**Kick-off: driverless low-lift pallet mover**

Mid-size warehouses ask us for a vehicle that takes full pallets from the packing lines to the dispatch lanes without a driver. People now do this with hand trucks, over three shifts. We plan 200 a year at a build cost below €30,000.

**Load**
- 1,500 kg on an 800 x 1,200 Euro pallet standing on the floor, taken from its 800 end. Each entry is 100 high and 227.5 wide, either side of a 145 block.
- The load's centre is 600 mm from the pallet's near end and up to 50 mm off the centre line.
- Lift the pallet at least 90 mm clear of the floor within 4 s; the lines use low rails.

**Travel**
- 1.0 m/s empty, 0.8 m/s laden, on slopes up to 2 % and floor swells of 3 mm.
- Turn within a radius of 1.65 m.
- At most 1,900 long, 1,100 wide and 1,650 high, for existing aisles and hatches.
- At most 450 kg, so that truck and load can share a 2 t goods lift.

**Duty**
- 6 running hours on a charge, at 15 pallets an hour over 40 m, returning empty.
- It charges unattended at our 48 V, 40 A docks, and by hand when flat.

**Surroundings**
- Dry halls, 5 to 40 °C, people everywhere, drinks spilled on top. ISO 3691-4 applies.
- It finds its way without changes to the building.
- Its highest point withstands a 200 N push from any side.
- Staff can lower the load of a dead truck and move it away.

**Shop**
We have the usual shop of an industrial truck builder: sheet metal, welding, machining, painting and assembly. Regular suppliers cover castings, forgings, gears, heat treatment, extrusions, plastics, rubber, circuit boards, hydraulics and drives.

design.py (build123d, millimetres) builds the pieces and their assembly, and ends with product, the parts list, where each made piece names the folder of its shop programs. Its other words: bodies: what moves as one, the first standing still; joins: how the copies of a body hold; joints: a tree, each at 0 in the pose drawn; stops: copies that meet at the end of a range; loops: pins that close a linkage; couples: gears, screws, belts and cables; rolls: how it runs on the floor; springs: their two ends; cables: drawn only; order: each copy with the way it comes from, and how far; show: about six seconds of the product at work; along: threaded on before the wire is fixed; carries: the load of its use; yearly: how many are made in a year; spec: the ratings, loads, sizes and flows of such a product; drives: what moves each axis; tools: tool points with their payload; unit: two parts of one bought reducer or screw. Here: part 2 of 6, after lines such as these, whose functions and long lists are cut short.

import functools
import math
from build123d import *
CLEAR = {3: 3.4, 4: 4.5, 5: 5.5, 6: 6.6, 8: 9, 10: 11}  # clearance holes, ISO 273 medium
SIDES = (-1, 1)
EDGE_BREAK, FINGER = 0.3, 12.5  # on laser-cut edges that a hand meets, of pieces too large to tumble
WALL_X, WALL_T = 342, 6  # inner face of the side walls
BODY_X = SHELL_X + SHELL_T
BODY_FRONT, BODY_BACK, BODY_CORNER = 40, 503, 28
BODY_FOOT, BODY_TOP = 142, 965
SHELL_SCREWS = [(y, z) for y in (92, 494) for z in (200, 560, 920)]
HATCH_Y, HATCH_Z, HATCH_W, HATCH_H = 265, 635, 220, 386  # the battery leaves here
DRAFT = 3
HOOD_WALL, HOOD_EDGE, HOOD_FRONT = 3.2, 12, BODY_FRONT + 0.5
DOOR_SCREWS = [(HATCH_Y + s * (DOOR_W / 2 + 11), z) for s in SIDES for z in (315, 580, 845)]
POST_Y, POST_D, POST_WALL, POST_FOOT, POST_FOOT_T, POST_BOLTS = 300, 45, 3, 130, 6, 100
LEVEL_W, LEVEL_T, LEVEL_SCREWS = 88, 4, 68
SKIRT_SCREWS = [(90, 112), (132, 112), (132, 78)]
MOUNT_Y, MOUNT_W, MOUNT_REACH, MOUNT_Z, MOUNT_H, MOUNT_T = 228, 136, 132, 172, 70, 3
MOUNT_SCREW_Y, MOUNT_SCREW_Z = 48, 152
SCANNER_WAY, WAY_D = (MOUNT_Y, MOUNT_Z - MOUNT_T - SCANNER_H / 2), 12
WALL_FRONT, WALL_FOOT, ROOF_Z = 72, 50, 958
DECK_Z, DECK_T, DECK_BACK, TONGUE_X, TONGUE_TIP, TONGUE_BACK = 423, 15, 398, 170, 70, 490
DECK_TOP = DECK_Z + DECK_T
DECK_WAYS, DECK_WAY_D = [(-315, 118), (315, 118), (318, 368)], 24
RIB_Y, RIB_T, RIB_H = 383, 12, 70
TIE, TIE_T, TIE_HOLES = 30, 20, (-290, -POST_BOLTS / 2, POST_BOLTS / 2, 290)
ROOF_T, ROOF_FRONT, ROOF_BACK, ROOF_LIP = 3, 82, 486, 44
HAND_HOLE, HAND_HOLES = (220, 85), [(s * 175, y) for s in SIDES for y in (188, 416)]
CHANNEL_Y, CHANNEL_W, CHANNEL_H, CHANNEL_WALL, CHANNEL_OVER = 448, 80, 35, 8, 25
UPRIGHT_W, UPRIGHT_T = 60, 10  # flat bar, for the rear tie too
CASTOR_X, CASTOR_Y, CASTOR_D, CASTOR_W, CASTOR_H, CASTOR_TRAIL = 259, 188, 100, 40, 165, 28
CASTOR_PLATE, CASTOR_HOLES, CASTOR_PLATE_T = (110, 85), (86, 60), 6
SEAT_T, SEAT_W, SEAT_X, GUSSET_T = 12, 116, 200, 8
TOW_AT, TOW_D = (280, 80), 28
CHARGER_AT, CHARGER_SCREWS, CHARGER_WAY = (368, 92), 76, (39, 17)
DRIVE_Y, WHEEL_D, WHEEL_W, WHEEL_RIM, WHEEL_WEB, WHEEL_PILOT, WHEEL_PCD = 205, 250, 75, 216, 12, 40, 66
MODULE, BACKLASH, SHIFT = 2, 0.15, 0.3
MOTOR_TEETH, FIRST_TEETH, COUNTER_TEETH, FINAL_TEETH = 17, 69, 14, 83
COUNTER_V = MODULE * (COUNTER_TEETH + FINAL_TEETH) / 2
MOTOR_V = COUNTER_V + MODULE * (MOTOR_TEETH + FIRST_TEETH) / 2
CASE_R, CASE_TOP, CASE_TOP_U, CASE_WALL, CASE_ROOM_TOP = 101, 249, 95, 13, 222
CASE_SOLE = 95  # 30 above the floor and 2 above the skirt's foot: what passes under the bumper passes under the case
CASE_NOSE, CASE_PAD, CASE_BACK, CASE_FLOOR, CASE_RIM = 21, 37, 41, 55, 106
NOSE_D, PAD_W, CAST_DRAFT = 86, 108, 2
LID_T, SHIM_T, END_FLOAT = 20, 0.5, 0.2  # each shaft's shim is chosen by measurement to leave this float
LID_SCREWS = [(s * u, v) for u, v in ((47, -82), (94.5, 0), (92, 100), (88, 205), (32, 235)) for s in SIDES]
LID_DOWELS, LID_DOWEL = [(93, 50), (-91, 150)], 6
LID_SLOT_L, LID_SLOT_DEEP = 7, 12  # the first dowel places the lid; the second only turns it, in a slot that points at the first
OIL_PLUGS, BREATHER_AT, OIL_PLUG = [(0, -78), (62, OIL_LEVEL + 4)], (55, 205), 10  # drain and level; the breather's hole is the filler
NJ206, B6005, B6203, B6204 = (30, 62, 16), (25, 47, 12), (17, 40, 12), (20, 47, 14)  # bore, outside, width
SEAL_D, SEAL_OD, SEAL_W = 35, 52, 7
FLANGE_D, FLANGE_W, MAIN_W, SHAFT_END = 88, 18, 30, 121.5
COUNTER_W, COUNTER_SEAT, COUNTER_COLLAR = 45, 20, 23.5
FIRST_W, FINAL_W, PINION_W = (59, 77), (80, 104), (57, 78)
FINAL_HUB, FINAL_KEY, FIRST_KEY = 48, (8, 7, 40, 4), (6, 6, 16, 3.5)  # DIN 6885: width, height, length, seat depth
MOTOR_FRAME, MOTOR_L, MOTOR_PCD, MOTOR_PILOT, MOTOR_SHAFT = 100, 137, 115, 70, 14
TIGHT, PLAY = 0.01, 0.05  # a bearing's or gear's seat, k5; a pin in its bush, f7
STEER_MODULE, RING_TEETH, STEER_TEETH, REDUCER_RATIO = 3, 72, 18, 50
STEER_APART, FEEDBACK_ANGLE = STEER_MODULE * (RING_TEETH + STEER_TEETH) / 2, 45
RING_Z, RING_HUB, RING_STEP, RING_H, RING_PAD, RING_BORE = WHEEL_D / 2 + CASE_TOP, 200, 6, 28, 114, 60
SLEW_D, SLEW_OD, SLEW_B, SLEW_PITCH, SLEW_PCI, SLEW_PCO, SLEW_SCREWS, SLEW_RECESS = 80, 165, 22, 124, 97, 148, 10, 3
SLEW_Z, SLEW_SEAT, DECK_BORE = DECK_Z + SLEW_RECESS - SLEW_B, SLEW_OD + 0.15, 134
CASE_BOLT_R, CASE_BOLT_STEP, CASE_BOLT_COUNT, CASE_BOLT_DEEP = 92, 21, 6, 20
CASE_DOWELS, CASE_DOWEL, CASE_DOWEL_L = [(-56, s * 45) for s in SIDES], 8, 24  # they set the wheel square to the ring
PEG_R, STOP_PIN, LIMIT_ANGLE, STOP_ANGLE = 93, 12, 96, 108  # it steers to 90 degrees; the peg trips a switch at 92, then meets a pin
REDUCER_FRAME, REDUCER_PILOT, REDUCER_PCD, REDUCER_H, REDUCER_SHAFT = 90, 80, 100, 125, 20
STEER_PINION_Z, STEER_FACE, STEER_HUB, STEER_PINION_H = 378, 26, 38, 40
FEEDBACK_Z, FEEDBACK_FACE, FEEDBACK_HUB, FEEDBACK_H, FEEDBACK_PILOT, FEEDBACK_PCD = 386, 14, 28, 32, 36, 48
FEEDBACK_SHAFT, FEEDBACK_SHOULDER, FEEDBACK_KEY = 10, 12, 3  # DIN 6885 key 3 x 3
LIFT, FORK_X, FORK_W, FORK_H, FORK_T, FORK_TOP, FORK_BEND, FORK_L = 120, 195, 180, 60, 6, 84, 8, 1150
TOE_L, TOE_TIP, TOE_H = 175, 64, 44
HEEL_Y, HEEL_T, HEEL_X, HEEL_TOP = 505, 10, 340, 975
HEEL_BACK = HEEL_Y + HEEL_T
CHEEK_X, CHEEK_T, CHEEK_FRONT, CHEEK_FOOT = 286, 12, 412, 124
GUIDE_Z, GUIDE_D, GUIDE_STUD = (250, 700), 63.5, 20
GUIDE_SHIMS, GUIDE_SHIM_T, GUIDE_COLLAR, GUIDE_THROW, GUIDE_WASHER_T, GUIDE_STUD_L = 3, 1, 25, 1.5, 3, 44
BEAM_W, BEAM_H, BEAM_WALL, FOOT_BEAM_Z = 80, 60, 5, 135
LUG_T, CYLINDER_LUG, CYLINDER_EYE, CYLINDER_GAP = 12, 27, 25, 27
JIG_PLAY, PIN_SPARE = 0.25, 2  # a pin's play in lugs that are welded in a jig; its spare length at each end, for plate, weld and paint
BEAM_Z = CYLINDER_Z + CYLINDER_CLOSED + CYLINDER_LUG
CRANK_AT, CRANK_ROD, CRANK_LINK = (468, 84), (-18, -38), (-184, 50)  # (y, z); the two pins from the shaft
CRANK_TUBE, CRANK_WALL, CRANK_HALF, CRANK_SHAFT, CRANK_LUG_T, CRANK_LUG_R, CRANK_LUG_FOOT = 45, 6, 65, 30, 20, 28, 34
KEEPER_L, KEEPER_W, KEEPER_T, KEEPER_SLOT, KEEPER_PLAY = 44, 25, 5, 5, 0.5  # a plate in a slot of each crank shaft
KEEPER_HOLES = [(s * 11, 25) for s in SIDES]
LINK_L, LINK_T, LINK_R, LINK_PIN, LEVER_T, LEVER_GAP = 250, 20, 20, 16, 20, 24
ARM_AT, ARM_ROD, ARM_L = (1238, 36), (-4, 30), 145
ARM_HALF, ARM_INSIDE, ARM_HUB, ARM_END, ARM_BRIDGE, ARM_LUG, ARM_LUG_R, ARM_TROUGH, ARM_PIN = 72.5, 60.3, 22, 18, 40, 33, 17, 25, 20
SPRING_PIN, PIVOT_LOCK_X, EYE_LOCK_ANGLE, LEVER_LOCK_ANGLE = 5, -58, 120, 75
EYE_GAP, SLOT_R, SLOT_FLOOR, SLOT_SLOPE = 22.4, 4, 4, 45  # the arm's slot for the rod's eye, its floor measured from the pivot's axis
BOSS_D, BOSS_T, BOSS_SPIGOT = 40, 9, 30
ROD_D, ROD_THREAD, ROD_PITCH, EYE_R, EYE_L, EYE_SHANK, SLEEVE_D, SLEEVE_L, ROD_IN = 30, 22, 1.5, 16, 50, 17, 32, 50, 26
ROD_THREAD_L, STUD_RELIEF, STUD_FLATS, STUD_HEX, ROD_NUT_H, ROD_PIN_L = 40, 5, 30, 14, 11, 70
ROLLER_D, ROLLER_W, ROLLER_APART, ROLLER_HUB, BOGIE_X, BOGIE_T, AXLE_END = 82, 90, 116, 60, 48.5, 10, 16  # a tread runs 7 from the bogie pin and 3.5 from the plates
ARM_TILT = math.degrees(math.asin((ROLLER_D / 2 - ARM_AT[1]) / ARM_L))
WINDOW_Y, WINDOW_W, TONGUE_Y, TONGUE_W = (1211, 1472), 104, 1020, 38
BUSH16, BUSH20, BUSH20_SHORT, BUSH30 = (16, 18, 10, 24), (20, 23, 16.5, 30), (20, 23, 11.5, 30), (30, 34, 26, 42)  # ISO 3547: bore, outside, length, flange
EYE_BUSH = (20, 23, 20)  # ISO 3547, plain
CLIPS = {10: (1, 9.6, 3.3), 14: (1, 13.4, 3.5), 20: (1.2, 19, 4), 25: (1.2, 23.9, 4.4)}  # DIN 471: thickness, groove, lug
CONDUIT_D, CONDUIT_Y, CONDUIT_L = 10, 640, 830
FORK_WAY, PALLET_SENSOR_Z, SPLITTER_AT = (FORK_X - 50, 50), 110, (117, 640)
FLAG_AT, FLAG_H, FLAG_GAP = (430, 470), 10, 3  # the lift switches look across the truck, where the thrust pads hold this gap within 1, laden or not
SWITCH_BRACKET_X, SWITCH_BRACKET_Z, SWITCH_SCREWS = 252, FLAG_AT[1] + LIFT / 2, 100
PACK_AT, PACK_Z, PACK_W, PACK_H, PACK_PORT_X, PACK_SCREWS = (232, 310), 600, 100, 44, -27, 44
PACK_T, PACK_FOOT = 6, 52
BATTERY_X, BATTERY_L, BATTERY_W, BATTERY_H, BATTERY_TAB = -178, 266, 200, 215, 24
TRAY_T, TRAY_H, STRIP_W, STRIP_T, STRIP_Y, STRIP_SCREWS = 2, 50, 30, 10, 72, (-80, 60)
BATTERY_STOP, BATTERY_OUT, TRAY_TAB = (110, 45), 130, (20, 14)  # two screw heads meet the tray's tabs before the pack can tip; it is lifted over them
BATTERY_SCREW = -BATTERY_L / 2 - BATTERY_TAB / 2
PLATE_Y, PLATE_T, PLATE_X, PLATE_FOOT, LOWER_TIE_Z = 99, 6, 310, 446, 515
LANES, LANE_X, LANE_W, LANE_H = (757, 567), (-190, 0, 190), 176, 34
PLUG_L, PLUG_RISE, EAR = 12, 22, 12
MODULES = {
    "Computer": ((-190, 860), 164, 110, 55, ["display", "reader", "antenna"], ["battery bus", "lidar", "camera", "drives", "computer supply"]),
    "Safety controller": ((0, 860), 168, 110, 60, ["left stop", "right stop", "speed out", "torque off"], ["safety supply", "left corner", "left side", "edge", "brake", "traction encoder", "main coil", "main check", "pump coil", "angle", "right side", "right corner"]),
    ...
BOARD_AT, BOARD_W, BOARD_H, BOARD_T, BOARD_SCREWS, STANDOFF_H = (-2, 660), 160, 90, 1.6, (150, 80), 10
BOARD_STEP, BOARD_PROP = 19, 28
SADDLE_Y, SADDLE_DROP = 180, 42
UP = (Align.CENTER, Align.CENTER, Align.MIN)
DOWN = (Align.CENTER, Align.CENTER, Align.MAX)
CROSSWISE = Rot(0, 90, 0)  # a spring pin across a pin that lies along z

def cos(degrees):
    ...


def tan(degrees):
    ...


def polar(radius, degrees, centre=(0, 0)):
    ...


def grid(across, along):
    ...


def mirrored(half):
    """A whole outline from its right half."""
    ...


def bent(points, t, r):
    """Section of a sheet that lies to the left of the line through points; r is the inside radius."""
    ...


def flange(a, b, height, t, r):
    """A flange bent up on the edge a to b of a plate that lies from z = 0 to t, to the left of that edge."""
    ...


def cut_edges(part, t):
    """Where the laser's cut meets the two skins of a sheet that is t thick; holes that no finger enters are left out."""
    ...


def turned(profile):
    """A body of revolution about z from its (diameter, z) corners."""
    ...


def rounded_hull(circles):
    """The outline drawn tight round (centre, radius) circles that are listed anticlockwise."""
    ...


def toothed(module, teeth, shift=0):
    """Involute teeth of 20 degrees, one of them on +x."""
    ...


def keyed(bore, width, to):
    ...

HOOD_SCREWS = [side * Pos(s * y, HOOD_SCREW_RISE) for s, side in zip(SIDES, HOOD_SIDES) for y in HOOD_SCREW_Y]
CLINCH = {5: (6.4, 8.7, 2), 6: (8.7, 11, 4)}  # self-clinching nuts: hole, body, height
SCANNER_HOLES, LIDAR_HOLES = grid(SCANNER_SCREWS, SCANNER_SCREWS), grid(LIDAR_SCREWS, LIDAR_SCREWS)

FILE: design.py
def make_levelling_plate():
    # Shims under its corners level the lidar
    with BuildPart() as plate:
        with BuildSketch():
            RectangleRounded(LEVEL_W, LEVEL_W, 8)
            with Locations(*grid(LEVEL_SCREWS, LEVEL_SCREWS), *LIDAR_HOLES[::3]):
                Circle(CLEAR[4] / 2, mode=Mode.SUBTRACT)
            Circle(WAY_D / 2 + 2, mode=Mode.SUBTRACT)
        extrude(amount=LEVEL_T)
    return plate.part


# ---------------------------------------------------------------- chassis

DRIVE_AT = (0, DRIVE_Y)
STEER_AT, FEEDBACK_AT = polar(STEER_APART, 0, DRIVE_AT), polar(STEER_APART, FEEDBACK_ANGLE, DRIVE_AT)
SLEW_HOLES = [polar(SLEW_PCO / 2, 360 * k / SLEW_SCREWS, DRIVE_AT) for k in range(SLEW_SCREWS)]
REDUCER_HOLES = [polar(REDUCER_PCD / 2, 45 + 90 * k, STEER_AT) for k in range(4)]
FEEDBACK_HOLES = [polar(FEEDBACK_PCD / 2, FEEDBACK_ANGLE + 120 * k, FEEDBACK_AT) for k in range(3)]
CASE_BOLTS = [polar(CASE_BOLT_R, 180 + CASE_BOLT_STEP * (k - (CASE_BOLT_COUNT - 1) / 2)) for k in range(CASE_BOLT_COUNT)]
LIMIT_HOLES = [polar(PEG_R, s * LIMIT_ANGLE, DRIVE_AT) for s in SIDES]
STOP_HOLES = [polar(PEG_R, s * STOP_ANGLE, DRIVE_AT) for s in SIDES]
STRIP_HOLES = [(BATTERY_X + x, HATCH_Y + s * STRIP_Y) for s in SIDES for x in STRIP_SCREWS]
BATTERY_HOLES = [(BATTERY_X + BATTERY_SCREW, HATCH_Y + s * STRIP_Y) for s in SIDES]
PACK_HOLES = [(PACK_AT[0] + PACK_W / 2 + PACK_FOOT - 16, PACK_AT[1] + s * PACK_SCREWS / 2) for s in SIDES]
MOUNT_HOLES = [(MOUNT_Y + s * MOUNT_SCREW_Y, MOUNT_SCREW_Z) for s in SIDES]
CHARGER_HOLES = [(CHARGER_AT[0] + s * CHARGER_SCREWS / 2, CHARGER_AT[1]) for s in SIDES]


def make_side_wall(edge=EDGE_BREAK):
    """Drawn with x along the truck and y up."""
    with BuildPart() as wall:
        with BuildSketch() as plate:
            with Locations((WALL_FRONT, WALL_FOOT)):
                Rectangle(BODY_BACK - WALL_FRONT, ROOF_Z - WALL_FOOT, align=(Align.MIN, Align.MIN))
            fillet(plate.vertices().group_by(Axis.Y)[0], 12)
            with Locations((HATCH_Y, HATCH_Z + 3)):
                RectangleRounded(HATCH_W, HATCH_H - 6, 10, mode=Mode.SUBTRACT)
            with Locations((CRANK_AT[0], CRANK_AT[1] + 9)):  # a crank's shaft and its keeper's screws go in through here
                RectangleRounded(KEEPER_L, 56, 12, mode=Mode.SUBTRACT)
            with Locations(TOW_AT):  # for a shackle, to tow or lift this end
                Circle(TOW_D / 2, mode=Mode.SUBTRACT)
            with Locations(SCANNER_WAY):
                Circle(WAY_D / 2, mode=Mode.SUBTRACT)
            with Locations(CHARGER_AT):
                SlotOverall(*CHARGER_WAY, rotation=90, mode=Mode.SUBTRACT)
            with Locations(*SHELL_SCREWS, *DOOR_SCREWS, *CHARGER_HOLES, *SKIRT_SCREWS, *MOUNT_HOLES):
                Circle(3, mode=Mode.SUBTRACT)
        extrude(amount=WALL_T)
        if edge:
            chamfer(cut_edges(wall.part, WALL_T), edge)
    return wall.part


def make_deck():
    with BuildPart() as deck:
        with BuildSketch() as plate:
            Polygon(*mirrored([(WALL_X, WALL_FRONT), (WALL_X, DECK_BACK), (TONGUE_X, DECK_BACK), (TONGUE_TIP, TONGUE_BACK)]), align=None)
            fillet([v for v in plate.vertices() if abs(v.X) < WALL_X], 15)
        extrude(amount=DECK_T)
        seats = [(DECK_BORE, [DRIVE_AT]), (REDUCER_PILOT, [STEER_AT]), (FEEDBACK_PILOT, [FEEDBACK_AT]), (DECK_WAY_D, DECK_WAYS), (17, [(x, y + DRIVE_Y) for x, y in CASE_BOLTS])]
        screws = [(5, SLEW_HOLES), (6, REDUCER_HOLES + STRIP_HOLES + BATTERY_HOLES), (8, PACK_HOLES), (CLEAR[4], FEEDBACK_HOLES), (12, LIMIT_HOLES), (STOP_PIN - 2 * TIGHT, STOP_HOLES)]
        for d, places in seats + screws:
            with Locations(*places):
                Hole(d / 2)
        with Locations(DRIVE_AT):
            Cylinder(SLEW_SEAT / 2, SLEW_RECESS, align=UP, mode=Mode.SUBTRACT)
    return deck.part


def make_rib():
    with BuildPart() as rib:
        Box(2 * WALL_X, RIB_H, RIB_T, align=UP)
    return rib.part


def make_tie():
    with BuildPart() as tie:
        Box(2 * WALL_X, TIE, TIE_T)
        with Locations(*[(x, 0) for x in TIE_HOLES]):
            Hole(3)
    return tie.part


CHANNEL_L = LIFT + 2 * CHANNEL_OVER
UPRIGHT_X, UPRIGHT_FOOT = WALL_X - UPRIGHT_W / 2, GUIDE_Z[0] - CHANNEL_OVER
UPRIGHT_HOLES = [SWITCH_BRACKET_Z + s * SWITCH_SCREWS / 2 for s in SIDES]


def make_upright():
    """Stands on edge to a side wall and carries the guides' side thrust to the deck and the rear tie. Both channels are welded against it, in line."""
    with BuildPart() as bar:
        with Locations((0, 0, UPRIGHT_FOOT)):
            Box(UPRIGHT_W, UPRIGHT_T, ROOF_Z - UPRIGHT_FOOT, align=UP)
        with Locations(*[Location((0, 0, z), (90, 0, 0)) for z in UPRIGHT_HOLES]):
            Hole(3)
    return bar.part


def make_rear_tie():
    with BuildPart() as tie:
        Box(2 * WALL_X, UPRIGHT_T, UPRIGHT_W)
    return tie.part


def make_guide_channel():
    """One for each roller: with the chassis jacked up by 60 the fork frame rolls out backward."""
    with BuildPart() as channel:
        with BuildSketch():
            Rectangle(CHANNEL_W, CHANNEL_H, align=(Align.CENTER, Align.MIN))
            with Locations((0, CHANNEL_WALL)):
                Rectangle(CHANNEL_W - 2 * CHANNEL_WALL, CHANNEL_H, align=(Align.CENTER, Align.MIN), mode=Mode.SUBTRACT)
        extrude(amount=CHANNEL_L)
    return channel.part


def make_castor_seat():
    with BuildPart() as seat:
        with BuildSketch() as plate:
            with Locations((SEAT_X - CASTOR_X, 0)):
                Rectangle(WALL_X - SEAT_X, SEAT_W, align=(Align.MIN, Align.CENTER))
            fillet(plate.vertices().group_by(Axis.X)[0], 12)
            with GridLocations(*CASTOR_HOLES, 2, 2):
                Circle(4, mode=Mode.SUBTRACT)
        extrude(amount=SEAT_T)
    return seat.part


def make_gusset():
    with BuildPart() as gusset:
        with BuildSketch():
            Polygon((SEAT_X + 15, CASTOR_H + SEAT_T), (WALL_X, CASTOR_H + SEAT_T), (WALL_X, DECK_Z), (CASTOR_X, DECK_Z), align=None)
        extrude(amount=GUSSET_T / 2, both=True)
    return gusset.part


def lug(bore, radius, rise, base, t):
    """A lug round its pin, whose welded edge lies rise below it."""
    with BuildPart() as plate:
        with BuildSketch():
            slope = math.degrees(math.acos(radius / math.hypot(base / 2, rise)) - math.atan2(rise, base / 2))
            Polygon(*mirrored([(base / 2, -rise), polar(radius, slope)]), align=None)
            Circle(radius)
            Circle(bore / 2, mode=Mode.SUBTRACT)
        extrude(amount=t / 2, both=True)
        with Locations(CROSSWISE):
            Hole(SPRING_PIN / 2)
    return plate.part


LINK_FOOT = (CRANK_AT[0] + CRANK_LINK[0], CRANK_AT[1] + CRANK_LINK[1])
LINK_HEAD = (LINK_FOOT[0], LINK_FOOT[1] + LINK_L)


def make_link_lug():
    return lug(LINK_PIN + JIG_PLAY, LINK_R, DECK_Z - LINK_HEAD[1], 60, LEVER_T)


def make_cylinder_lug():
    return lug(ARM_PIN + JIG_PLAY, 21, CYLINDER_LUG, 56, LUG_T)


def roof_side(z):
    """The hood's inner face at that height above the roof's underside."""
    return BODY_X - HOOD_WALL / cos(DRAFT) - (z + ROOF_Z - BODY_TOP) * tan(DRAFT)


ROOF_HOLES = [(x, POST_Y + s * POST_BOLTS / 2) for x in TIE_HOLES for s in SIDES]
SADDLE_HOLES = [(s * 24, SADDLE_Y) for s in SIDES]


def make_roof():
    # Its hand holes are lined with edge trim for the cables
    with BuildPart() as roof:
        with BuildSketch(Plane.XZ.offset(-ROOF_BACK)):
            add(bent([(-roof_side(ROOF_LIP), ROOF_LIP), (-roof_side(0), 0), (roof_side(0), 0), (roof_side(ROOF_LIP), ROOF_LIP)], ROOF_T, ROOF_T))
        extrude(amount=ROOF_BACK - ROOF_FRONT)
        for d, places in ((CLEAR[6], ROOF_HOLES), (CLEAR[5], SADDLE_HOLES), (POST_D - 4 * POST_WALL, [(0, POST_Y)])):
            with Locations(*places):
                Hole(d / 2)
        with BuildSketch():
            with Locations(*HAND_HOLES):
                RectangleRounded(*HAND_HOLE, 20)
        extrude(amount=ROOF_T, mode=Mode.SUBTRACT)
        with Locations(*[Pos(0, 0, BODY_TOP - ROOF_Z) * p for p in HOOD_SCREWS]):
            Cylinder(CLINCH[5][0] / 2, 3 * (HOOD_WALL + ROOF_T), mode=Mode.SUBTRACT)
    return roof.part


def make_battery_tray():
    """Open toward the door; its origin lies under the battery's middle."""
    x0, x1, half = -BATTERY_L / 2 - BATTERY_TAB, BATTERY_L / 2 + 1 - TRAY_T, BATTERY_W / 2 + 1 - TRAY_T
    with BuildPart() as tray:
        with BuildSketch():
            Polygon((x0, -half), (x1, -half), (x1, half), (x0, half), align=None)
            with Locations(*[(x - BATTERY_X, y - HATCH_Y) for x, y in STRIP_HOLES + BATTERY_HOLES]):
                Circle(CLEAR[6] / 2, mode=Mode.SUBTRACT)
        extrude(amount=TRAY_T)
        for a, b in (((x0, -half), (x1 - 3, -half)), ((x1, 3 - half), (x1, half - 3)), ((x1 - 3, half), (x0, half))):
            add(flange(a, b, TRAY_H, TRAY_T, TRAY_T))
        with Locations(*[(BATTERY_STOP[0] - CAP_HEADS[6][0] / 2 - BATTERY_OUT, s * (half + 1.5 * TRAY_T), TRAY_H) for s in SIDES]):
            Box(TRAY_TAB[0], TRAY_T, TRAY_TAB[1], align=(Align.MAX, Align.CENTER, Align.MIN))
    return tray.part


STRIP_ENDS, STRIP_SINK = (-BATTERY_L / 2 - BATTERY_TAB, BATTERY_L / 2 - 4), 14.4


def make_slide_strip():
    with BuildPart() as strip:
        with Locations((STRIP_ENDS[0], 0)):
            Box(STRIP_ENDS[1] - STRIP_ENDS[0], STRIP_W, STRIP_T, align=(Align.MIN, Align.CENTER, Align.CENTER))
        with Locations(*[(x, 0, STRIP_T / 2) for x in STRIP_SCREWS]):
            CounterSinkHole(CLEAR[6] / 2, STRIP_SINK / 2, counter_sink_angle=90)
        with Locations((BATTERY_SCREW, 0)):
            Hole(CLEAR[6] / 2)
    return strip.part


def angle_bracket(width, foot, height, t, r, foot_holes, foot_d, holes, d):
    """An upright on x = 0 to t with a foot toward +x."""
    with BuildPart() as bracket:
        with BuildSketch(Plane.XZ):
            add(bent([(0, height), (0, 0), (foot, 0)], t, r))
        extrude(amount=width / 2, both=True)
        with BuildSketch():
            with Locations(*foot_holes):
                Circle(foot_d / 2)
        extrude(amount=t, mode=Mode.SUBTRACT)
        with BuildSketch(Plane.YZ):
            with Locations(*holes):
                Circle(d / 2)
        extrude(amount=t, mode=Mode.SUBTRACT)
    return bracket.part


def make_pack_bracket():
    rise = PACK_Z + PACK_H / 2 - DECK_TOP
    return angle_bracket(80, PACK_FOOT, rise + 18, PACK_T, FORK_BEND, [(x - PACK_AT[0] - PACK_W / 2, y - PACK_AT[1]) for x, y in PACK_HOLES], CLEAR[8], [(s * PACK_SCREWS / 2, rise) for s in SIDES], CLEAR[8])


def make_switch_bracket():
    """Screwed to the front of the left upright, and bent back beside the fork frame's cheek."""
    foot, reach = UPRIGHT_X - SWITCH_BRACKET_X, FLAG_AT[0] - DECK_BACK + MOUNT_T
    screws, switches = [(foot, s * SWITCH_SCREWS / 2) for s in SIDES], [(s * LIFT / 2, reach) for s in SIDES]
    return angle_bracket(LIFT + 32, foot + 14, reach + 16, MOUNT_T, MOUNT_T, screws, CLEAR[6], switches, 12.5)


PLATE_HOLES = [(s * TIE_HOLES[-1], z) for s in SIDES for z in (LOWER_TIE_Z, ROOF_Z - TIE / 2)]
BOARD_POINTS = [*grid(*BOARD_SCREWS), (-BOARD_STEP / 2, BOARD_PROP), (0, -BOARD_PROP)]
BOARD_HOLES = [(BOARD_AT[0] + x, BOARD_AT[1] + z) for x, z in BOARD_POINTS]


def ears(name):
    """The screw holes of a module, from its middle."""
    _, w, h, *_ = MODULES[name]
    return [(s * (w + EAR) / 2, s * (h / 2 - 12) * (h > 60)) for s in SIDES]


MODULE_HOLES = [(m[0][0] + x, m[0][1] + z) for name, m in MODULES.items() for x, z in ears(name)]


def make_electrics_plate():
    # Its windows are lined with edge trim for the cables
    with BuildPart() as plate:
        with BuildSketch() as flat:
            Polygon(*mirrored([(22, LOWER_TIE_Z - TIE / 2), (22, PLATE_FOOT), (PLATE_X, PLATE_FOOT), (PLATE_X, ROOF_Z - 2)]), align=None)
            fillet(flat.vertices(), 8)
            with Locations(*[(x, z) for x in LANE_X for z in LANES]):
                RectangleRounded(LANE_W, LANE_H, 8, mode=Mode.SUBTRACT)
            for d, places in ((CLEAR[6], PLATE_HOLES), (4, MODULE_HOLES), (3, BOARD_HOLES)):
                with Locations(*places):
                    Circle(d / 2, mode=Mode.SUBTRACT)
        extrude(amount=-PLATE_T)
    return plate.part


def make_interface_board():
    with BuildPart() as board:
        with BuildSketch():
            Rectangle(BOARD_W, BOARD_H)
            with Locations(*BOARD_POINTS):
                Circle(1.6, mode=Mode.SUBTRACT)
        extrude(amount=BOARD_T)
    return board.part


# ---------------------------------------------------------------- fork frame and linkage

FORK_RUN = FORK_L - TOE_L
FORK_FLAT = FORK_W / 2 - FORK_T - FORK_BEND


def make_fork(edge=EDGE_BREAK):
    """Its origin lies on the floor under the middle of its root."""
    pivot, deep = ARM_AT[0] - HEEL_BACK, ARM_AT[1] - BOSS_D / 2 - 4
    with BuildPart() as fork:
        with BuildSketch(Plane.XZ):
            add(bent([(FORK_W / 2, 0), (FORK_W / 2, FORK_TOP), (-FORK_W / 2, FORK_TOP), (-FORK_W / 2, 0)], FORK_T, FORK_BEND))
        extrude(amount=-FORK_RUN)
        with BuildSketch(Plane.YZ):  # the sides are deeper at the arm's pivot
            low = FORK_TOP - FORK_H
            Polygon((0, low), (pivot - 70, low), (pivot - 25, deep), (pivot + 25, deep), (pivot + 70, low), (FORK_RUN, low), (FORK_RUN, FORK_TOP), (0, FORK_TOP), align=None)
            with Locations((pivot, ARM_AT[1])):
                Circle(BOSS_SPIGOT / 2 + 0.15, mode=Mode.SUBTRACT)
        extrude(amount=FORK_W, both=True, mode=Mode.INTERSECT)
        with BuildSketch(Plane.XY.offset(FORK_TOP)) as window:
            a, b, c = (y - HEEL_BACK for y in (TONGUE_Y, *WINDOW_Y))
            Polygon(*mirrored([(TONGUE_W / 2, a), (TONGUE_W / 2, b), (WINDOW_W / 2, b), (WINDOW_W / 2, c)]), align=None)
            fillet(window.vertices(), 8)
        extrude(amount=-FORK_T, mode=Mode.SUBTRACT)
        if edge:
            chamfer(cut_edges(fork.part, FORK_T), edge)
    return fork.part


TOE_FLAT = TOE_L - FORK_T - FORK_BEND
TOE_SENSOR = 28  # below the fork's top


def make_toe():
    """Drawn upside down, y toward the tip."""
    root, tip = Vector(FORK_FLAT, 0), Vector(TOE_TIP / 2, TOE_FLAT)
    with BuildPart() as toe:
        with BuildSketch():
            Polygon(*mirrored([(root.X, 0), (tip.X, tip.Y)]), align=None)
        extrude(amount=FORK_T)
        add(flange(root, tip, FORK_H, FORK_T, FORK_BEND))
        add(flange((-tip.X, tip.Y), (-root.X, 0), FORK_H, FORK_T, FORK_BEND))
        add(flange(tip, (-tip.X, tip.Y), TOE_H, FORK_T, FORK_BEND))
        with Locations(Location((0, TOE_L, TOE_SENSOR), (90, 0, 0))):
            Cylinder(6, 3 * FORK_T, mode=Mode.SUBTRACT)
    return toe.part


HEEL_WAYS = [(s * FORK_WAY[0], FORK_WAY[1]) for s in SIDES]
SPLITTER_HOLES = [(SPLITTER_AT[0], SPLITTER_AT[1] + s * 25) for s in SIDES]


def make_heel_plate(edge=EDGE_BREAK):
    low, notch = FORK_TOP - FORK_H, 72
    with BuildPart() as heel:
        with BuildSketch() as plate:
            Polygon(*mirrored([(FORK_X - 20, low), (FORK_X - 20, notch), (FORK_X + 20, notch), (FORK_X + 20, low), (HEEL_X, low), (HEEL_X, HEEL_TOP)]), align=None)
            fillet(plate.vertices().group_by(Axis.Y)[-1], 20)
            fillet([v for v in plate.vertices() if v.Y == notch or (abs(v.X), v.Y) == (HEEL_X, low)], 8)
            for d, places in ((WAY_D, HEEL_WAYS), (12, [(0, PALLET_SENSOR_Z)]), (4, SPLITTER_HOLES)):
                with Locations(*places):
                    Circle(d / 2, mode=Mode.SUBTRACT)
        extrude(amount=-HEEL_T)
        if edge:
            chamfer(cut_edges(heel.part, HEEL_T), edge)
    return heel.part


def make_cheek():
    """Drawn with x along the truck and y up."""
    with BuildPart() as cheek:
        with BuildSketch() as plate:
            Polygon((CHEEK_FRONT, CHEEK_FOOT), (HEEL_Y, CHEEK_FOOT), (HEEL_Y, BEAM_Z + BEAM_H + 12), (CHEEK_FRONT, BEAM_Z + BEAM_H + 12), align=None)
            fillet(plate.vertices().group_by(Axis.X)[0], 15)
            with Locations(*[(CHANNEL_Y, z - GUIDE_THROW) for z in GUIDE_Z]):
                Circle(GUIDE_COLLAR / 2, mode=Mode.SUBTRACT)
            with Locations(FLAG_AT):
                Circle(5, mode=Mode.SUBTRACT)
        extrude(amount=CHEEK_T / 2, both=True)
    return cheek.part


def make_cross_beam():
    with BuildPart() as beam:
        with BuildSketch(Plane.YZ):
            RectangleRounded(BEAM_W, BEAM_H, BEAM_WALL + 2)
            RectangleRounded(BEAM_W - 2 * BEAM_WALL, BEAM_H - 2 * BEAM_WALL, 2, mode=Mode.SUBTRACT)
        extrude(amount=CHEEK_X, both=True)
        with Locations((0, 0, BEAM_H / 2)):  # vent for welding
            Hole(3, BEAM_H / 2)
    return beam.part


CRANK_LUG_X = CRANK_HALF + (BUSH30[1] - BUSH30[0]) / 2 + 0.5 + CRANK_LUG_T / 2  # in line with the fork's sides
KEEPER_X, KEEPER_FLOOR = CRANK_LUG_X + CRANK_LUG_T / 2, CRANK_SHAFT / 2 - KEEPER_SLOT


def make_crank_lug():
    """Fills the corner under the lower cross beam; drawn with x along the truck and y up."""
    back, low, high = HEEL_Y - CRANK_AT[0], CRANK_LUG_FOOT - CRANK_AT[1], FOOT_BEAM_Z - CRANK_AT[1]
    with BuildPart() as plate:
        with BuildSketch():
            add(rounded_hull([((0, 0), CRANK_LUG_R), ((back - 2, low + 2), 2), ((back - 2, high - 2), 2), ((back - BEAM_H + 6, high - 2), 2)]))
            Circle(CRANK_SHAFT / 2, mode=Mode.SUBTRACT)
        extrude(amount=CRANK_LUG_T / 2, both=True)
        with Locations(*KEEPER_HOLES):
            Hole(4)
    return plate.part


def make_keeper_plate():
    """Keeps a crank's shaft from walking and turning. It lies above the shaft, where the rod's force does not press."""
    with BuildPart() as keeper:
        with BuildSketch():
            with Locations((0, KEEPER_FLOOR + KEEPER_PLAY)):
                RectangleRounded(KEEPER_L, KEEPER_W, 3, align=(Align.CENTER, Align.MIN))
            with Locations(*KEEPER_HOLES):
                Circle(CLEAR[8] / 2, mode=Mode.SUBTRACT)
        extrude(amount=KEEPER_T)
    return keeper.part


def make_conduit():
    return sleeve(CONDUIT_D - 2, CONDUIT_D, 0, CONDUIT_L)


def make_pivot_boss():
    with BuildPart() as boss:
        add(turned([(BUSH20[1], -BOSS_T + 0.5), (BUSH20[1] + 1, -BOSS_T), (BOSS_D, -BOSS_T), (BOSS_D, 0), (BOSS_SPIGOT, 0), (BOSS_SPIGOT, FORK_T - 0.5), (BOSS_SPIGOT - 1, FORK_T), (BUSH20[1], FORK_T)]))
    return boss.part


LEVER_LOCK = Pos(*CRANK_LINK) * Rot(0, 0, LEVER_LOCK_ANGLE) * CROSSWISE


def make_crank_lever():
    with BuildPart() as lever:
        with BuildSketch():
            add(rounded_hull([((0, 0), 32), (CRANK_LINK, LINK_R), (CRANK_ROD, LINK_R)]))
            Circle(CRANK_TUBE / 2 + 0.15, mode=Mode.SUBTRACT)
            for d, at in ((LINK_PIN, CRANK_LINK), (EYE_BUSH[1], CRANK_ROD)):
                with Locations(at):
                    Circle(d / 2, mode=Mode.SUBTRACT)
        extrude(amount=LEVER_T / 2, both=True)
        with Locations(LEVER_LOCK):
            Hole(SPRING_PIN / 2)
    return lever.part


CRANK_SEAT = [(BUSH30[1] + 1, CRANK_HALF), (BUSH30[1], CRANK_HALF - 0.5)]  # one bore right through seats both bushes


def make_crank_tube():
    with BuildPart() as tube:
        add(turned([(CRANK_TUBE, CRANK_HALF), *CRANK_SEAT, *((d, -z) for d, z in reversed(CRANK_SEAT)), (CRANK_TUBE, -CRANK_HALF)]))
    return tube.part


def pin_profile(d, start, end, clips=(), head=0):
    """A pin from start to end with lead-ins, circlip grooves that begin at clips, and a tight seat under its head."""
    shank, seat = d - PLAY, d + 3 * TIGHT
    corners = [(head - 1, start - 4), (head, start - 3.5), (head, start), (seat, start), (seat, start + LUG_T - 1.5), (shank, start + LUG_T - 0.5)] if head else [(shank - 2, start), (shank, start + 1)]
    for z in clips:
        t, groove, _ = CLIPS[d]
        corners += [(shank, z), (groove, z), (groove, z + t + 0.1), (shank, z + t + 0.1)]
    return [*corners, (shank, end - 1), (shank - 2, end)]


def solid(profile):
    return turned([(0, profile[0][1]), *profile, (0, profile[-1][1])])


LINK_GRIP, CYLINDER_GRIP = LEVER_GAP + 2 * LEVER_T, CYLINDER_GAP + 2 * LUG_T
CRANK_PIN = pin_profile(CRANK_SHAFT, -KEEPER_X - PIN_SPARE - 1, KEEPER_X + KEEPER_T + 8)
LINK_PIN_SHAPE = pin_profile(LINK_PIN, -PIN_SPARE, LINK_GRIP + PIN_SPARE)
CYLINDER_PIN = pin_profile(ARM_PIN, -PIN_SPARE, CYLINDER_GRIP + PIN_SPARE)
LOOSE_LOCK = SPRING_PIN + 2 * JIG_PLAY  # link and cylinder pins bear on their lugs, not on their spring pins
PIVOT_PIN = pin_profile(ARM_PIN, -FORK_W / 2, FORK_W / 2)
ROD_PIN = pin_profile(ARM_PIN, -ROD_PIN_L / 2, ROD_PIN_L / 2)
BOGIE_PIN = pin_profile(ARM_PIN, -ARM_HALF, ARM_HALF + 5, [ARM_HALF + 0.2], 28)


def make_crank_shaft():
    with BuildPart() as shaft:
        add(solid(CRANK_PIN))
        with Locations((0, KEEPER_FLOOR, KEEPER_X + KEEPER_T / 2)):
            Box(CRANK_SHAFT, KEEPER_SLOT, KEEPER_T + KEEPER_PLAY, align=(Align.CENTER, Align.MIN, Align.CENTER), mode=Mode.SUBTRACT)
    return shaft.part


def make_bogie_pin():
    return solid(BOGIE_PIN)


def cross_drilled(profile, z, d=SPRING_PIN):
    with BuildPart() as pin:
        add(solid(profile))
        with Locations(Pos(0, 0, z) * CROSSWISE):
            Hole(d / 2)
    return pin.part


def make_link_pin():
    return cross_drilled(LINK_PIN_SHAPE, LEVER_T / 2, LOOSE_LOCK)


def make_cylinder_pin():
    return cross_drilled(CYLINDER_PIN, LUG_T / 2, LOOSE_LOCK)


def make_pivot_pin():
    return cross_drilled(PIVOT_PIN, PIVOT_LOCK_X)


def make_rod_pin():
    return cross_drilled(ROD_PIN, 0)


def make_link():
    with BuildPart() as link:
        with BuildSketch():
            SlotCenterToCenter(LINK_L, 2 * LINK_R)
            with GridLocations(LINK_L, 0, 2, 1):
                Circle(BUSH16[1] / 2, mode=Mode.SUBTRACT)
        extrude(amount=LINK_T / 2, both=True)
    return link.part


ROD_HEEL = (CRANK_AT[0] + CRANK_ROD[0], CRANK_AT[1] + CRANK_ROD[1])
ROD_TIP = tuple(at + step for at, step in zip(ARM_AT, Vector(ARM_ROD).rotate(Axis.Z, ARM_TILT)))
ROD_SPAN = math.dist(ROD_HEEL, ROD_TIP)
STUD_END = ROD_THREAD_L + STUD_RELIEF
STUD_L, STUD_AT = 2 * STUD_END + STUD_HEX, EYE_L + SLEEVE_L - ROD_IN
ROD_AT = STUD_AT + STUD_L - ROD_IN
ROD_L = ROD_SPAN - ROD_AT - EYE_L
EYE_LOCK = Rot(0, 0, EYE_LOCK_ANGLE) * CROSSWISE  # the spring pin leans, so that a drift passes the crank's tube


def make_rod_eye():
    """Its pin is fast in it, and turns in the bushes on both sides."""
    with BuildPart() as eye:
        with BuildSketch() as plate:
            Circle(EYE_R)
            Rectangle(EYE_L, EYE_SHANK, align=(Align.MIN, Align.CENTER))
            fillet([v for v in plate.vertices() if 0 < v.X < EYE_R], 6)
            Circle(ARM_PIN / 2, mode=Mode.SUBTRACT)
        extrude(amount=LINK_T / 2, both=True)
        with Locations(EYE_LOCK):
            Hole(SPRING_PIN / 2)
    return eye.part


STUD_NECK = ROD_THREAD - 2.3  # DIN 76 relief
STUD_HALF = [(ROD_THREAD - 3, 0), (ROD_THREAD, 1.5), (ROD_THREAD, ROD_THREAD_L), (STUD_NECK, ROD_THREAD_L), (STUD_NECK, STUD_END)]


def make_rod_stud():
    """A turnbuckle, right-handed in the sleeve and left-handed in the rod: turned in place, it levels its fork."""
    with BuildPart() as stud:
        add(solid([*STUD_HALF, *((d, STUD_L - z) for d, z in reversed(STUD_HALF))]))
        with BuildSketch(Plane.XY.offset(STUD_END)):
            RegularPolygon(STUD_FLATS / 2, 6, major_radius=False)
        extrude(amount=STUD_HEX)
    return stud.part


def make_push_rod():
    with BuildPart() as rod:
        Cylinder(ROD_D / 2, ROD_L, align=UP)
        with Locations(Rot(180, 0, 0)):
            Hole(ROD_THREAD / 2, ROD_IN + 8)
    return rod.part


def make_rod_sleeve():
    with BuildPart() as sleeve:
        Cylinder(SLEEVE_D / 2, SLEEVE_L, align=UP)
        with Locations((0, 0, SLEEVE_L)):
            Hole(ROD_THREAD / 2, ROD_IN + 8)
    return sleeve.part


def arm_casting(half, inside, bridge, draft):
    """The roller arm with x across, y from the pivot toward the rollers, and its parting on z = 0."""
    with BuildPart() as arm:
        with BuildSketch(Plane.YZ):
            add(rounded_hull([((0, 0), ARM_HUB), ((ARM_L, 0), ARM_END)]))
            with Locations(ARM_ROD):  # a trough along the hub lets the rod's bushes and pin pass
                Circle(ARM_TROUGH / 2, mode=Mode.SUBTRACT)
        extrude(amount=half + 3, both=True)
        with BuildSketch() as plan:
            Polygon(*mirrored([(half, -40), (half, ARM_L + 40), (inside, ARM_L + 40), (inside, bridge)]), align=None)
            fillet([v for v in plan.vertices() if v.Y == bridge], 10)
        extrude(amount=ARM_HUB + 1, both=True, taper=draft, mode=Mode.INTERSECT)
        with BuildPart():  # the lugs of the rod's pin
            with BuildSketch(Plane.YZ):
                add(rounded_hull([((0, 0), ARM_HUB), ((28, 6), 10), (ARM_ROD, ARM_LUG_R)]))
            extrude(amount=ARM_LUG + 3, both=True)
            with BuildSketch(Plane.XZ):
                Polygon(*mirrored([(ARM_LUG + 1, 0), (ARM_LUG + 1 - 50 * tan(CAST_DRAFT), 50)]), align=None)
            extrude(amount=ARM_BRIDGE, both=True, mode=Mode.INTERSECT)
    return arm.part

def make_roller_arm():
    with BuildPart() as arm:
        add(arm_casting(ARM_HALF, ARM_INSIDE, ARM_BRIDGE, 0))
        with BuildSketch(Plane.XZ.rotated((SLOT_SLOPE, 0, 0))):  # the rod's eye works in this slot; the hub runs through under its sloping floor
            with Locations((0, SLOT_FLOOR)):
                RectangleRounded(EYE_GAP, 80, SLOT_R, align=(Align.CENTER, Align.MIN))
        extrude(amount=50, both=True, mode=Mode.SUBTRACT)
        with BuildSketch(Plane.YZ):
            with Locations((0, 0), (ARM_L, 0)):
                Circle(ARM_PIN / 2)
            with Locations(ARM_ROD):
                Circle(EYE_BUSH[1] / 2)
        extrude(amount=ARM_HALF, both=True, mode=Mode.SUBTRACT)
        with Locations((PIVOT_LOCK_X, 0, 0)):
            Cylinder(SPRING_PIN / 2, 60, mode=Mode.SUBTRACT)
    return arm.part


def make_bogie_plate():
    with BuildPart() as plate:
        with BuildSketch() as flat:
            Polygon((-ROLLER_APART / 2 - 17, -16), (0, -22), (ROLLER_APART / 2 + 17, -16), (ROLLER_APART / 2 + 17, 16), (0, 22), (-ROLLER_APART / 2 - 17, 16), align=None)
            fillet(flat.vertices(), 14)
            Circle(BUSH20[1] / 2, mode=Mode.SUBTRACT)
            with GridLocations(ROLLER_APART, 0, 2, 1):
                Circle(AXLE_END / 2, mode=Mode.SUBTRACT)
        extrude(amount=BOGIE_T)
    return plate.part


ROLLER_SEAT = ROLLER_W / 2 - 1 - B6204[2]
ROLLER_SPACER_D, ROLLER_SPACER_L = 27, BOGIE_X - ROLLER_SEAT - B6204[2] - 0.1
ROLLER_SPACER_BORE = B6204[0] + 0.25


def axle_half(end):
    return [(25, ROLLER_SEAT), (B6204[0] + TIGHT, ROLLER_SEAT), (B6204[0] + TIGHT, BOGIE_X - 0.5), (B6204[0] - 1, BOGIE_X), (end, BOGIE_X), (end, BOGIE_X + BOGIE_T - 1.5), (AXLE_END - 2, BOGIE_X + BOGIE_T - 0.5)]


AXLE_HALVES = [axle_half(AXLE_END + 3 * TIGHT), axle_half(AXLE_END - 2 * TIGHT)]
AXLE = [*((d, -z) for d, z in reversed(AXLE_HALVES[0])), *AXLE_HALVES[1]]


def make_roller_axle():
    """Pressed into one bogie plate. The other plate slips on, and the arm's leg keeps it there."""
    return solid(AXLE)


def make_roller_spacer():
    return sleeve(ROLLER_SPACER_BORE, ROLLER_SPACER_D, 0, ROLLER_SPACER_L)


# ---------------------------------------------------------------- traction and steering

MOTOR_HOLES = [polar(MOTOR_PCD / 2, 45 + 90 * k, (0, MOTOR_V)) for k in range(4)]
CASE_TOP_HOLES, CASE_DOWEL_HOLES = ([(-y, CASE_TOP, -x) for x, y in points] for points in (CASE_BOLTS, CASE_DOWELS))
WHEEL_HOLES = [polar(WHEEL_PCD / 2, 72 * k) for k in range(5)]


def case_outline(top):
    with BuildSketch() as outline:
        add(rounded_hull([((0, 0), CASE_R), *(((s * (CASE_TOP_U - 10), top - 10), 10) for s in (1, -1))]))
        with Locations((0, -CASE_SOLE)):
            Rectangle(2 * CASE_R, CASE_R, align=(Align.CENTER, Align.MAX), mode=Mode.SUBTRACT)
        fillet(outline.vertices().group_by(Axis.Y)[0], 30)
    return outline.sketch


def case_core(seat):
    """The gears' room, and the core's print that stands so far beyond the rim."""
    room = [((0, 0), CASE_R - CASE_WALL), *(((s * (CASE_TOP_U - CASE_WALL - 30), CASE_ROOM_TOP - 30), 30) for s in (1, -1))]
    with BuildPart() as core:
        with BuildSketch(Plane.XY.offset(CASE_RIM)):
            add(rounded_hull(room))
        extrude(amount=CASE_RIM - CASE_FLOOR, dir=(0, 0, -1), taper=CAST_DRAFT)
        fillet(core.faces().sort_by(Axis.Z)[0].edges(), 3)
        extrude(core.faces().sort_by(Axis.Z)[-1], seat, taper=3)
    return core.part


def case_blank(stock):
    """The gear case without its room, with stock on its rim, top and motor pad."""
    lean = stock * tan(CAST_DRAFT)
    with BuildPart() as case:
        with BuildSketch(Plane.XY.offset(CASE_RIM + stock)):
            add(case_outline(CASE_TOP + 4))
            if stock:
                offset(amount=lean)
        extrude(amount=CASE_RIM + stock - CASE_BACK, dir=(0, 0, -1), taper=CAST_DRAFT)
        fillet(case.faces().sort_by(Axis.Z)[0].edges(), 4)
        with Locations((0, 0, CASE_BACK)):
            Cone(NOSE_D / 2 - (CASE_BACK - CASE_NOSE) * tan(3), NOSE_D / 2, CASE_BACK - CASE_NOSE, align=DOWN)
        fillet([e for e in case.edges().filter_by(GeomType.CIRCLE) if abs(e.radius - NOSE_D / 2) < 0.01], 3)
        with BuildSketch(Plane.XY.offset(CASE_BACK)):
            with Locations((0, MOTOR_V)):
                RectangleRounded(PAD_W, PAD_W, 12)
        extrude(amount=CASE_BACK - CASE_PAD + stock, dir=(0, 0, -1), taper=20)
        back = [f for f in case.faces().filter_by(Plane.XY) if abs(f.center().Z - CASE_BACK) < 0.01][0]
        fillet(back.inner_wires().sort_by(Axis.Y)[-1].edges(), 3)
    return case.part


CASE_BORES = [(0, NJ206[1] - 2 * TIGHT, MAIN_W), (0, SEAL_OD, CASE_NOSE), (COUNTER_V, B6203[1], COUNTER_W - SHIM_T), (COUNTER_V, 30, COUNTER_W - 1), (MOTOR_V, MOTOR_PILOT, CASE_PAD)]
CASE_MOUTHS = [(0, NJ206[1], CASE_FLOOR), (COUNTER_V, B6203[1], CASE_FLOOR), (0, SEAL_OD, CASE_NOSE), (MOTOR_V, MOTOR_PILOT, CASE_PAD)]


def lead_in(d):
    """What a chamfer of 0.5 takes from the mouth of a bore, from either side."""
    return solid([(d - 1, -1), (d + 1, 0), (d - 1, 1)])


def make_gear_case():
    with BuildPart() as case:
        add(case_blank(0))
        add(case_core(1), mode=Mode.SUBTRACT)
        split(bisect_by=Plane.XZ.offset(-CASE_TOP), keep=Keep.TOP)
        for v, d, floor in CASE_BORES:
            with Locations((0, v, floor)):
                Cylinder(d / 2, CASE_FLOOR - floor, align=UP, mode=Mode.SUBTRACT)
        for v, d, z in CASE_MOUTHS:
            with Locations((0, v, z)):
                add(lead_in(d), mode=Mode.SUBTRACT)
        with Locations(*[(*p, CASE_RIM) for p in LID_SCREWS]):
            Hole(3, 13)
        with Locations(*[(*p, CASE_RIM) for p in LID_DOWELS]):
            Hole((LID_DOWEL - TIGHT) / 2, 12)
        with Locations(*[Location((*p, CASE_PAD), (180, 0, 0)) for p in MOTOR_HOLES]):
            Hole(4, 12)
        with Locations(*[Location(p, (-90, 0, 0)) for p in CASE_TOP_HOLES]):
            Hole(5, CASE_BOLT_DEEP)
        with Locations(*[Location(p, (-90, 0, 0)) for p in CASE_DOWEL_HOLES]):
            Hole(CASE_DOWEL / 2 - TIGHT, CASE_DOWEL_L / 2 + 2)
    return case.part


LID_POCKETS = [(0, B6005[1], B6005[2] + SHIM_T + END_FLOAT), (0, 38, SHAFT_END + 1 - CASE_RIM), (COUNTER_V, B6203[1], B6203[2] + END_FLOAT), (COUNTER_V, 30, B6203[2] + 1.5)]
LID_SLOT = Plane(LID_DOWELS[1], x_dir=Vector(LID_DOWELS[0]) - Vector(LID_DOWELS[1]), z_dir=(0, 0, 1))


def make_gear_lid(edge=EDGE_BREAK):
    """Lid, motor flange and plugs go on with liquid sealant; both gear stages dip in the oil."""
    with BuildPart() as lid:
        extrude(case_outline(CASE_TOP - 0.5), LID_T)
        if edge:
            chamfer(cut_edges(lid.part, LID_T), edge)
        for v, d, deep in LID_POCKETS:
            with Locations((0, v)):
                Cylinder(d / 2, deep, align=UP, mode=Mode.SUBTRACT)
        for v, d, _ in LID_POCKETS[::2]:
            with Locations((0, v)):
                add(lead_in(d), mode=Mode.SUBTRACT)
        with Locations(*LID_SCREWS):
            Hole(CLEAR[6] / 2)
        with Locations(LID_DOWELS[0]):
            Hole(LID_DOWEL / 2 + TIGHT)
        with BuildSketch(LID_SLOT):
            SlotOverall(LID_SLOT_L, LID_DOWEL + 2 * TIGHT)
        extrude(amount=LID_SLOT_DEEP, mode=Mode.SUBTRACT)
        with Locations(*OIL_PLUGS, BREATHER_AT):
            Hole(OIL_PLUG / 2)
    return lid.part


def key_seat(key, shaft, middle):
    """The plane of a keyseat's floor, on the +x side of a shaft along z."""
    return Plane((shaft / 2 - key[3], 0, middle), x_dir=(0, 0, 1), z_dir=(1, 0, 0))


FINAL_SEAT = key_seat(FINAL_KEY, NJ206[0], (MAIN_W + NJ206[2] + FINAL_W[1]) / 2 + 3)
FIRST_SEAT = key_seat(FIRST_KEY, COUNTER_SEAT, sum(FIRST_W) / 2 - 0.5)
OUTPUT_CLIP = CASE_RIM + B6005[2]
OUTPUT_NOSE = [(WHEEL_PILOT - 2, 2 - WHEEL_WEB / 2), (WHEEL_PILOT - PLAY, 3 - WHEEL_WEB / 2), (WHEEL_PILOT - PLAY, WHEEL_WEB / 2), (FLANGE_D, WHEEL_WEB / 2), (FLANGE_D, FLANGE_W)]
OUTPUT_SHANK = [(SEAL_D, FLANGE_W), (SEAL_D, MAIN_W - 2), (SEAL_D - 1.5, MAIN_W), (NJ206[0] + TIGHT, MAIN_W), (NJ206[0] + TIGHT, FINAL_W[1] - 1.2), (NJ206[0] - 1, FINAL_W[1] - 0.2), (B6005[0] + TIGHT, FINAL_W[1] - 0.2), (B6005[0] + TIGHT, SHAFT_END - 1), (B6005[0] - 1, SHAFT_END)]


def make_output_shaft():
    t, groove, _ = CLIPS[B6005[0]]
    with BuildPart() as shaft:
        add(solid(OUTPUT_NOSE + OUTPUT_SHANK))
        add(turned([(groove, OUTPUT_CLIP), (NJ206[0], OUTPUT_CLIP), (NJ206[0], OUTPUT_CLIP + t + 0.1), (groove, OUTPUT_CLIP + t + 0.1)]), mode=Mode.SUBTRACT)
        with BuildSketch(FINAL_SEAT):
            SlotOverall(FINAL_KEY[2], FINAL_KEY[0])
        extrude(amount=FINAL_KEY[1], mode=Mode.SUBTRACT)
        with Locations(*WHEEL_HOLES):
            Hole(5)
    return shaft.part


COUNTER_TIP = MODULE * (COUNTER_TEETH + 2 + 2 * SHIFT)
COUNTER_FACE = (FINAL_W[0] - 1, FINAL_W[1] + 1)
COUNTER_LOW = [(B6203[0] - 1, COUNTER_W + 0.5), (B6203[0] + TIGHT, COUNTER_W + 1.5), (B6203[0] + TIGHT, COUNTER_W + B6203[2]), (COUNTER_SEAT - 1, COUNTER_W + B6203[2]), (COUNTER_SEAT + 2 * TIGHT, COUNTER_W + B6203[2] + 1), (COUNTER_SEAT + 2 * TIGHT, FIRST_W[1]), (COUNTER_COLLAR, FIRST_W[1]), (COUNTER_COLLAR, COUNTER_FACE[0])]
COUNTER_HIGH = [(COUNTER_COLLAR, COUNTER_FACE[1]), (COUNTER_COLLAR, CASE_RIM), (B6203[0] + TIGHT, CASE_RIM), (B6203[0] + TIGHT, CASE_RIM + B6203[2] - 1.5), (B6203[0] - 1, CASE_RIM + B6203[2] - 0.5)]


def make_countershaft():
    with BuildPart() as shaft:
        add(solid(COUNTER_LOW + COUNTER_HIGH))
        with BuildSketch(Plane.XY.offset(COUNTER_FACE[0])):
            add(toothed(MODULE, COUNTER_TEETH, SHIFT))
        extrude(amount=COUNTER_FACE[1] - COUNTER_FACE[0])
        with BuildSketch(FIRST_SEAT):
            SlotOverall(FIRST_KEY[2], FIRST_KEY[0])
        extrude(amount=FIRST_KEY[1], mode=Mode.SUBTRACT)
    return shaft.part


def gear(module, teeth, shift, face, hub, bore, keyway):
    """Teeth between the two heights of face, a hub from its (diameter, z) corners, and a bore with its keyway (width, reach)."""
    low, high = min(z for z in (*face, *(z for _, z in hub))), max(z for z in (*face, *(z for _, z in hub)))
    with BuildPart() as wheel:
        with BuildSketch(Plane.XY.offset(face[0])):
            add(toothed(module, teeth, shift))
        extrude(amount=face[1] - face[0])
        if hub:
            add(solid(hub))
        with BuildSketch(Plane.XY.offset(low)):
            add(keyed(bore, *keyway) if keyway else Circle(bore / 2, mode=Mode.PRIVATE))
        extrude(amount=high - low, mode=Mode.SUBTRACT)
    return wheel.part


FINAL_GEAR = (MODULE, FINAL_TEETH, -SHIFT, FINAL_W, [(40, MAIN_W + NJ206[2]), (40, MAIN_W + NJ206[2] + 2), (FINAL_HUB, MAIN_W + NJ206[2] + 6), (FINAL_HUB, FINAL_W[0])], NJ206[0] - TIGHT, (FINAL_KEY[0], 18.3))
FIRST_GEAR = (MODULE, FIRST_TEETH, 0, FIRST_W, [], COUNTER_SEAT, (FIRST_KEY[0], 12.8))
MOTOR_PINION = (MODULE, MOTOR_TEETH, 0, PINION_W, [], MOTOR_SHAFT, (5, 9.3))
STEER_PINION = (STEER_MODULE, STEER_TEETH, 0, (0, STEER_FACE), [(STEER_HUB, STEER_FACE), (STEER_HUB, STEER_PINION_H)], REDUCER_SHAFT, (6, 12.8))
FEEDBACK_PINION = (STEER_MODULE, STEER_TEETH, 0, (0, FEEDBACK_FACE), [(FEEDBACK_HUB, FEEDBACK_FACE), (FEEDBACK_HUB, FEEDBACK_H)], FEEDBACK_SHAFT, (FEEDBACK_KEY, 6.4))
STEER_GRUB = Location((-STEER_HUB / 2, 0, STEER_PINION_H - 7), (0, -90, 0))


def make_final_gear():
    return gear(*FINAL_GEAR)


def make_first_gear():
    return gear(*FIRST_GEAR)


def make_motor_pinion():
    return gear(*MOTOR_PINION)


def make_steering_pinion():
    with BuildPart() as pinion:
        add(gear(*STEER_PINION))
        with Locations(STEER_GRUB):
            Hole(3, STEER_HUB / 2)
    return pinion.part


def make_feedback_pinion():
    """Keyed to the encoder's shaft, and captive between its shoulder and a circlip."""
    return gear(*FEEDBACK_PINION)


RING_SEAT = SLEW_Z - RING_Z
RING_UPPER = [(RING_PAD, RING_H), (RING_PAD, RING_SEAT), (SLEW_D - PLAY, RING_SEAT), (SLEW_D - PLAY, RING_SEAT + 5), (SLEW_D - 2, RING_SEAT + 6)]
RING_HOLES = [polar(SLEW_PCI / 2, 360 * k / SLEW_SCREWS) for k in range(SLEW_SCREWS)]
RING_SINK, CASE_BOLT_SINK = 12, 14
RING_SLOT = Plane(CASE_DOWELS[1], x_dir=Vector(CASE_DOWELS[0]) - Vector(CASE_DOWELS[1]), z_dir=(0, 0, 1))
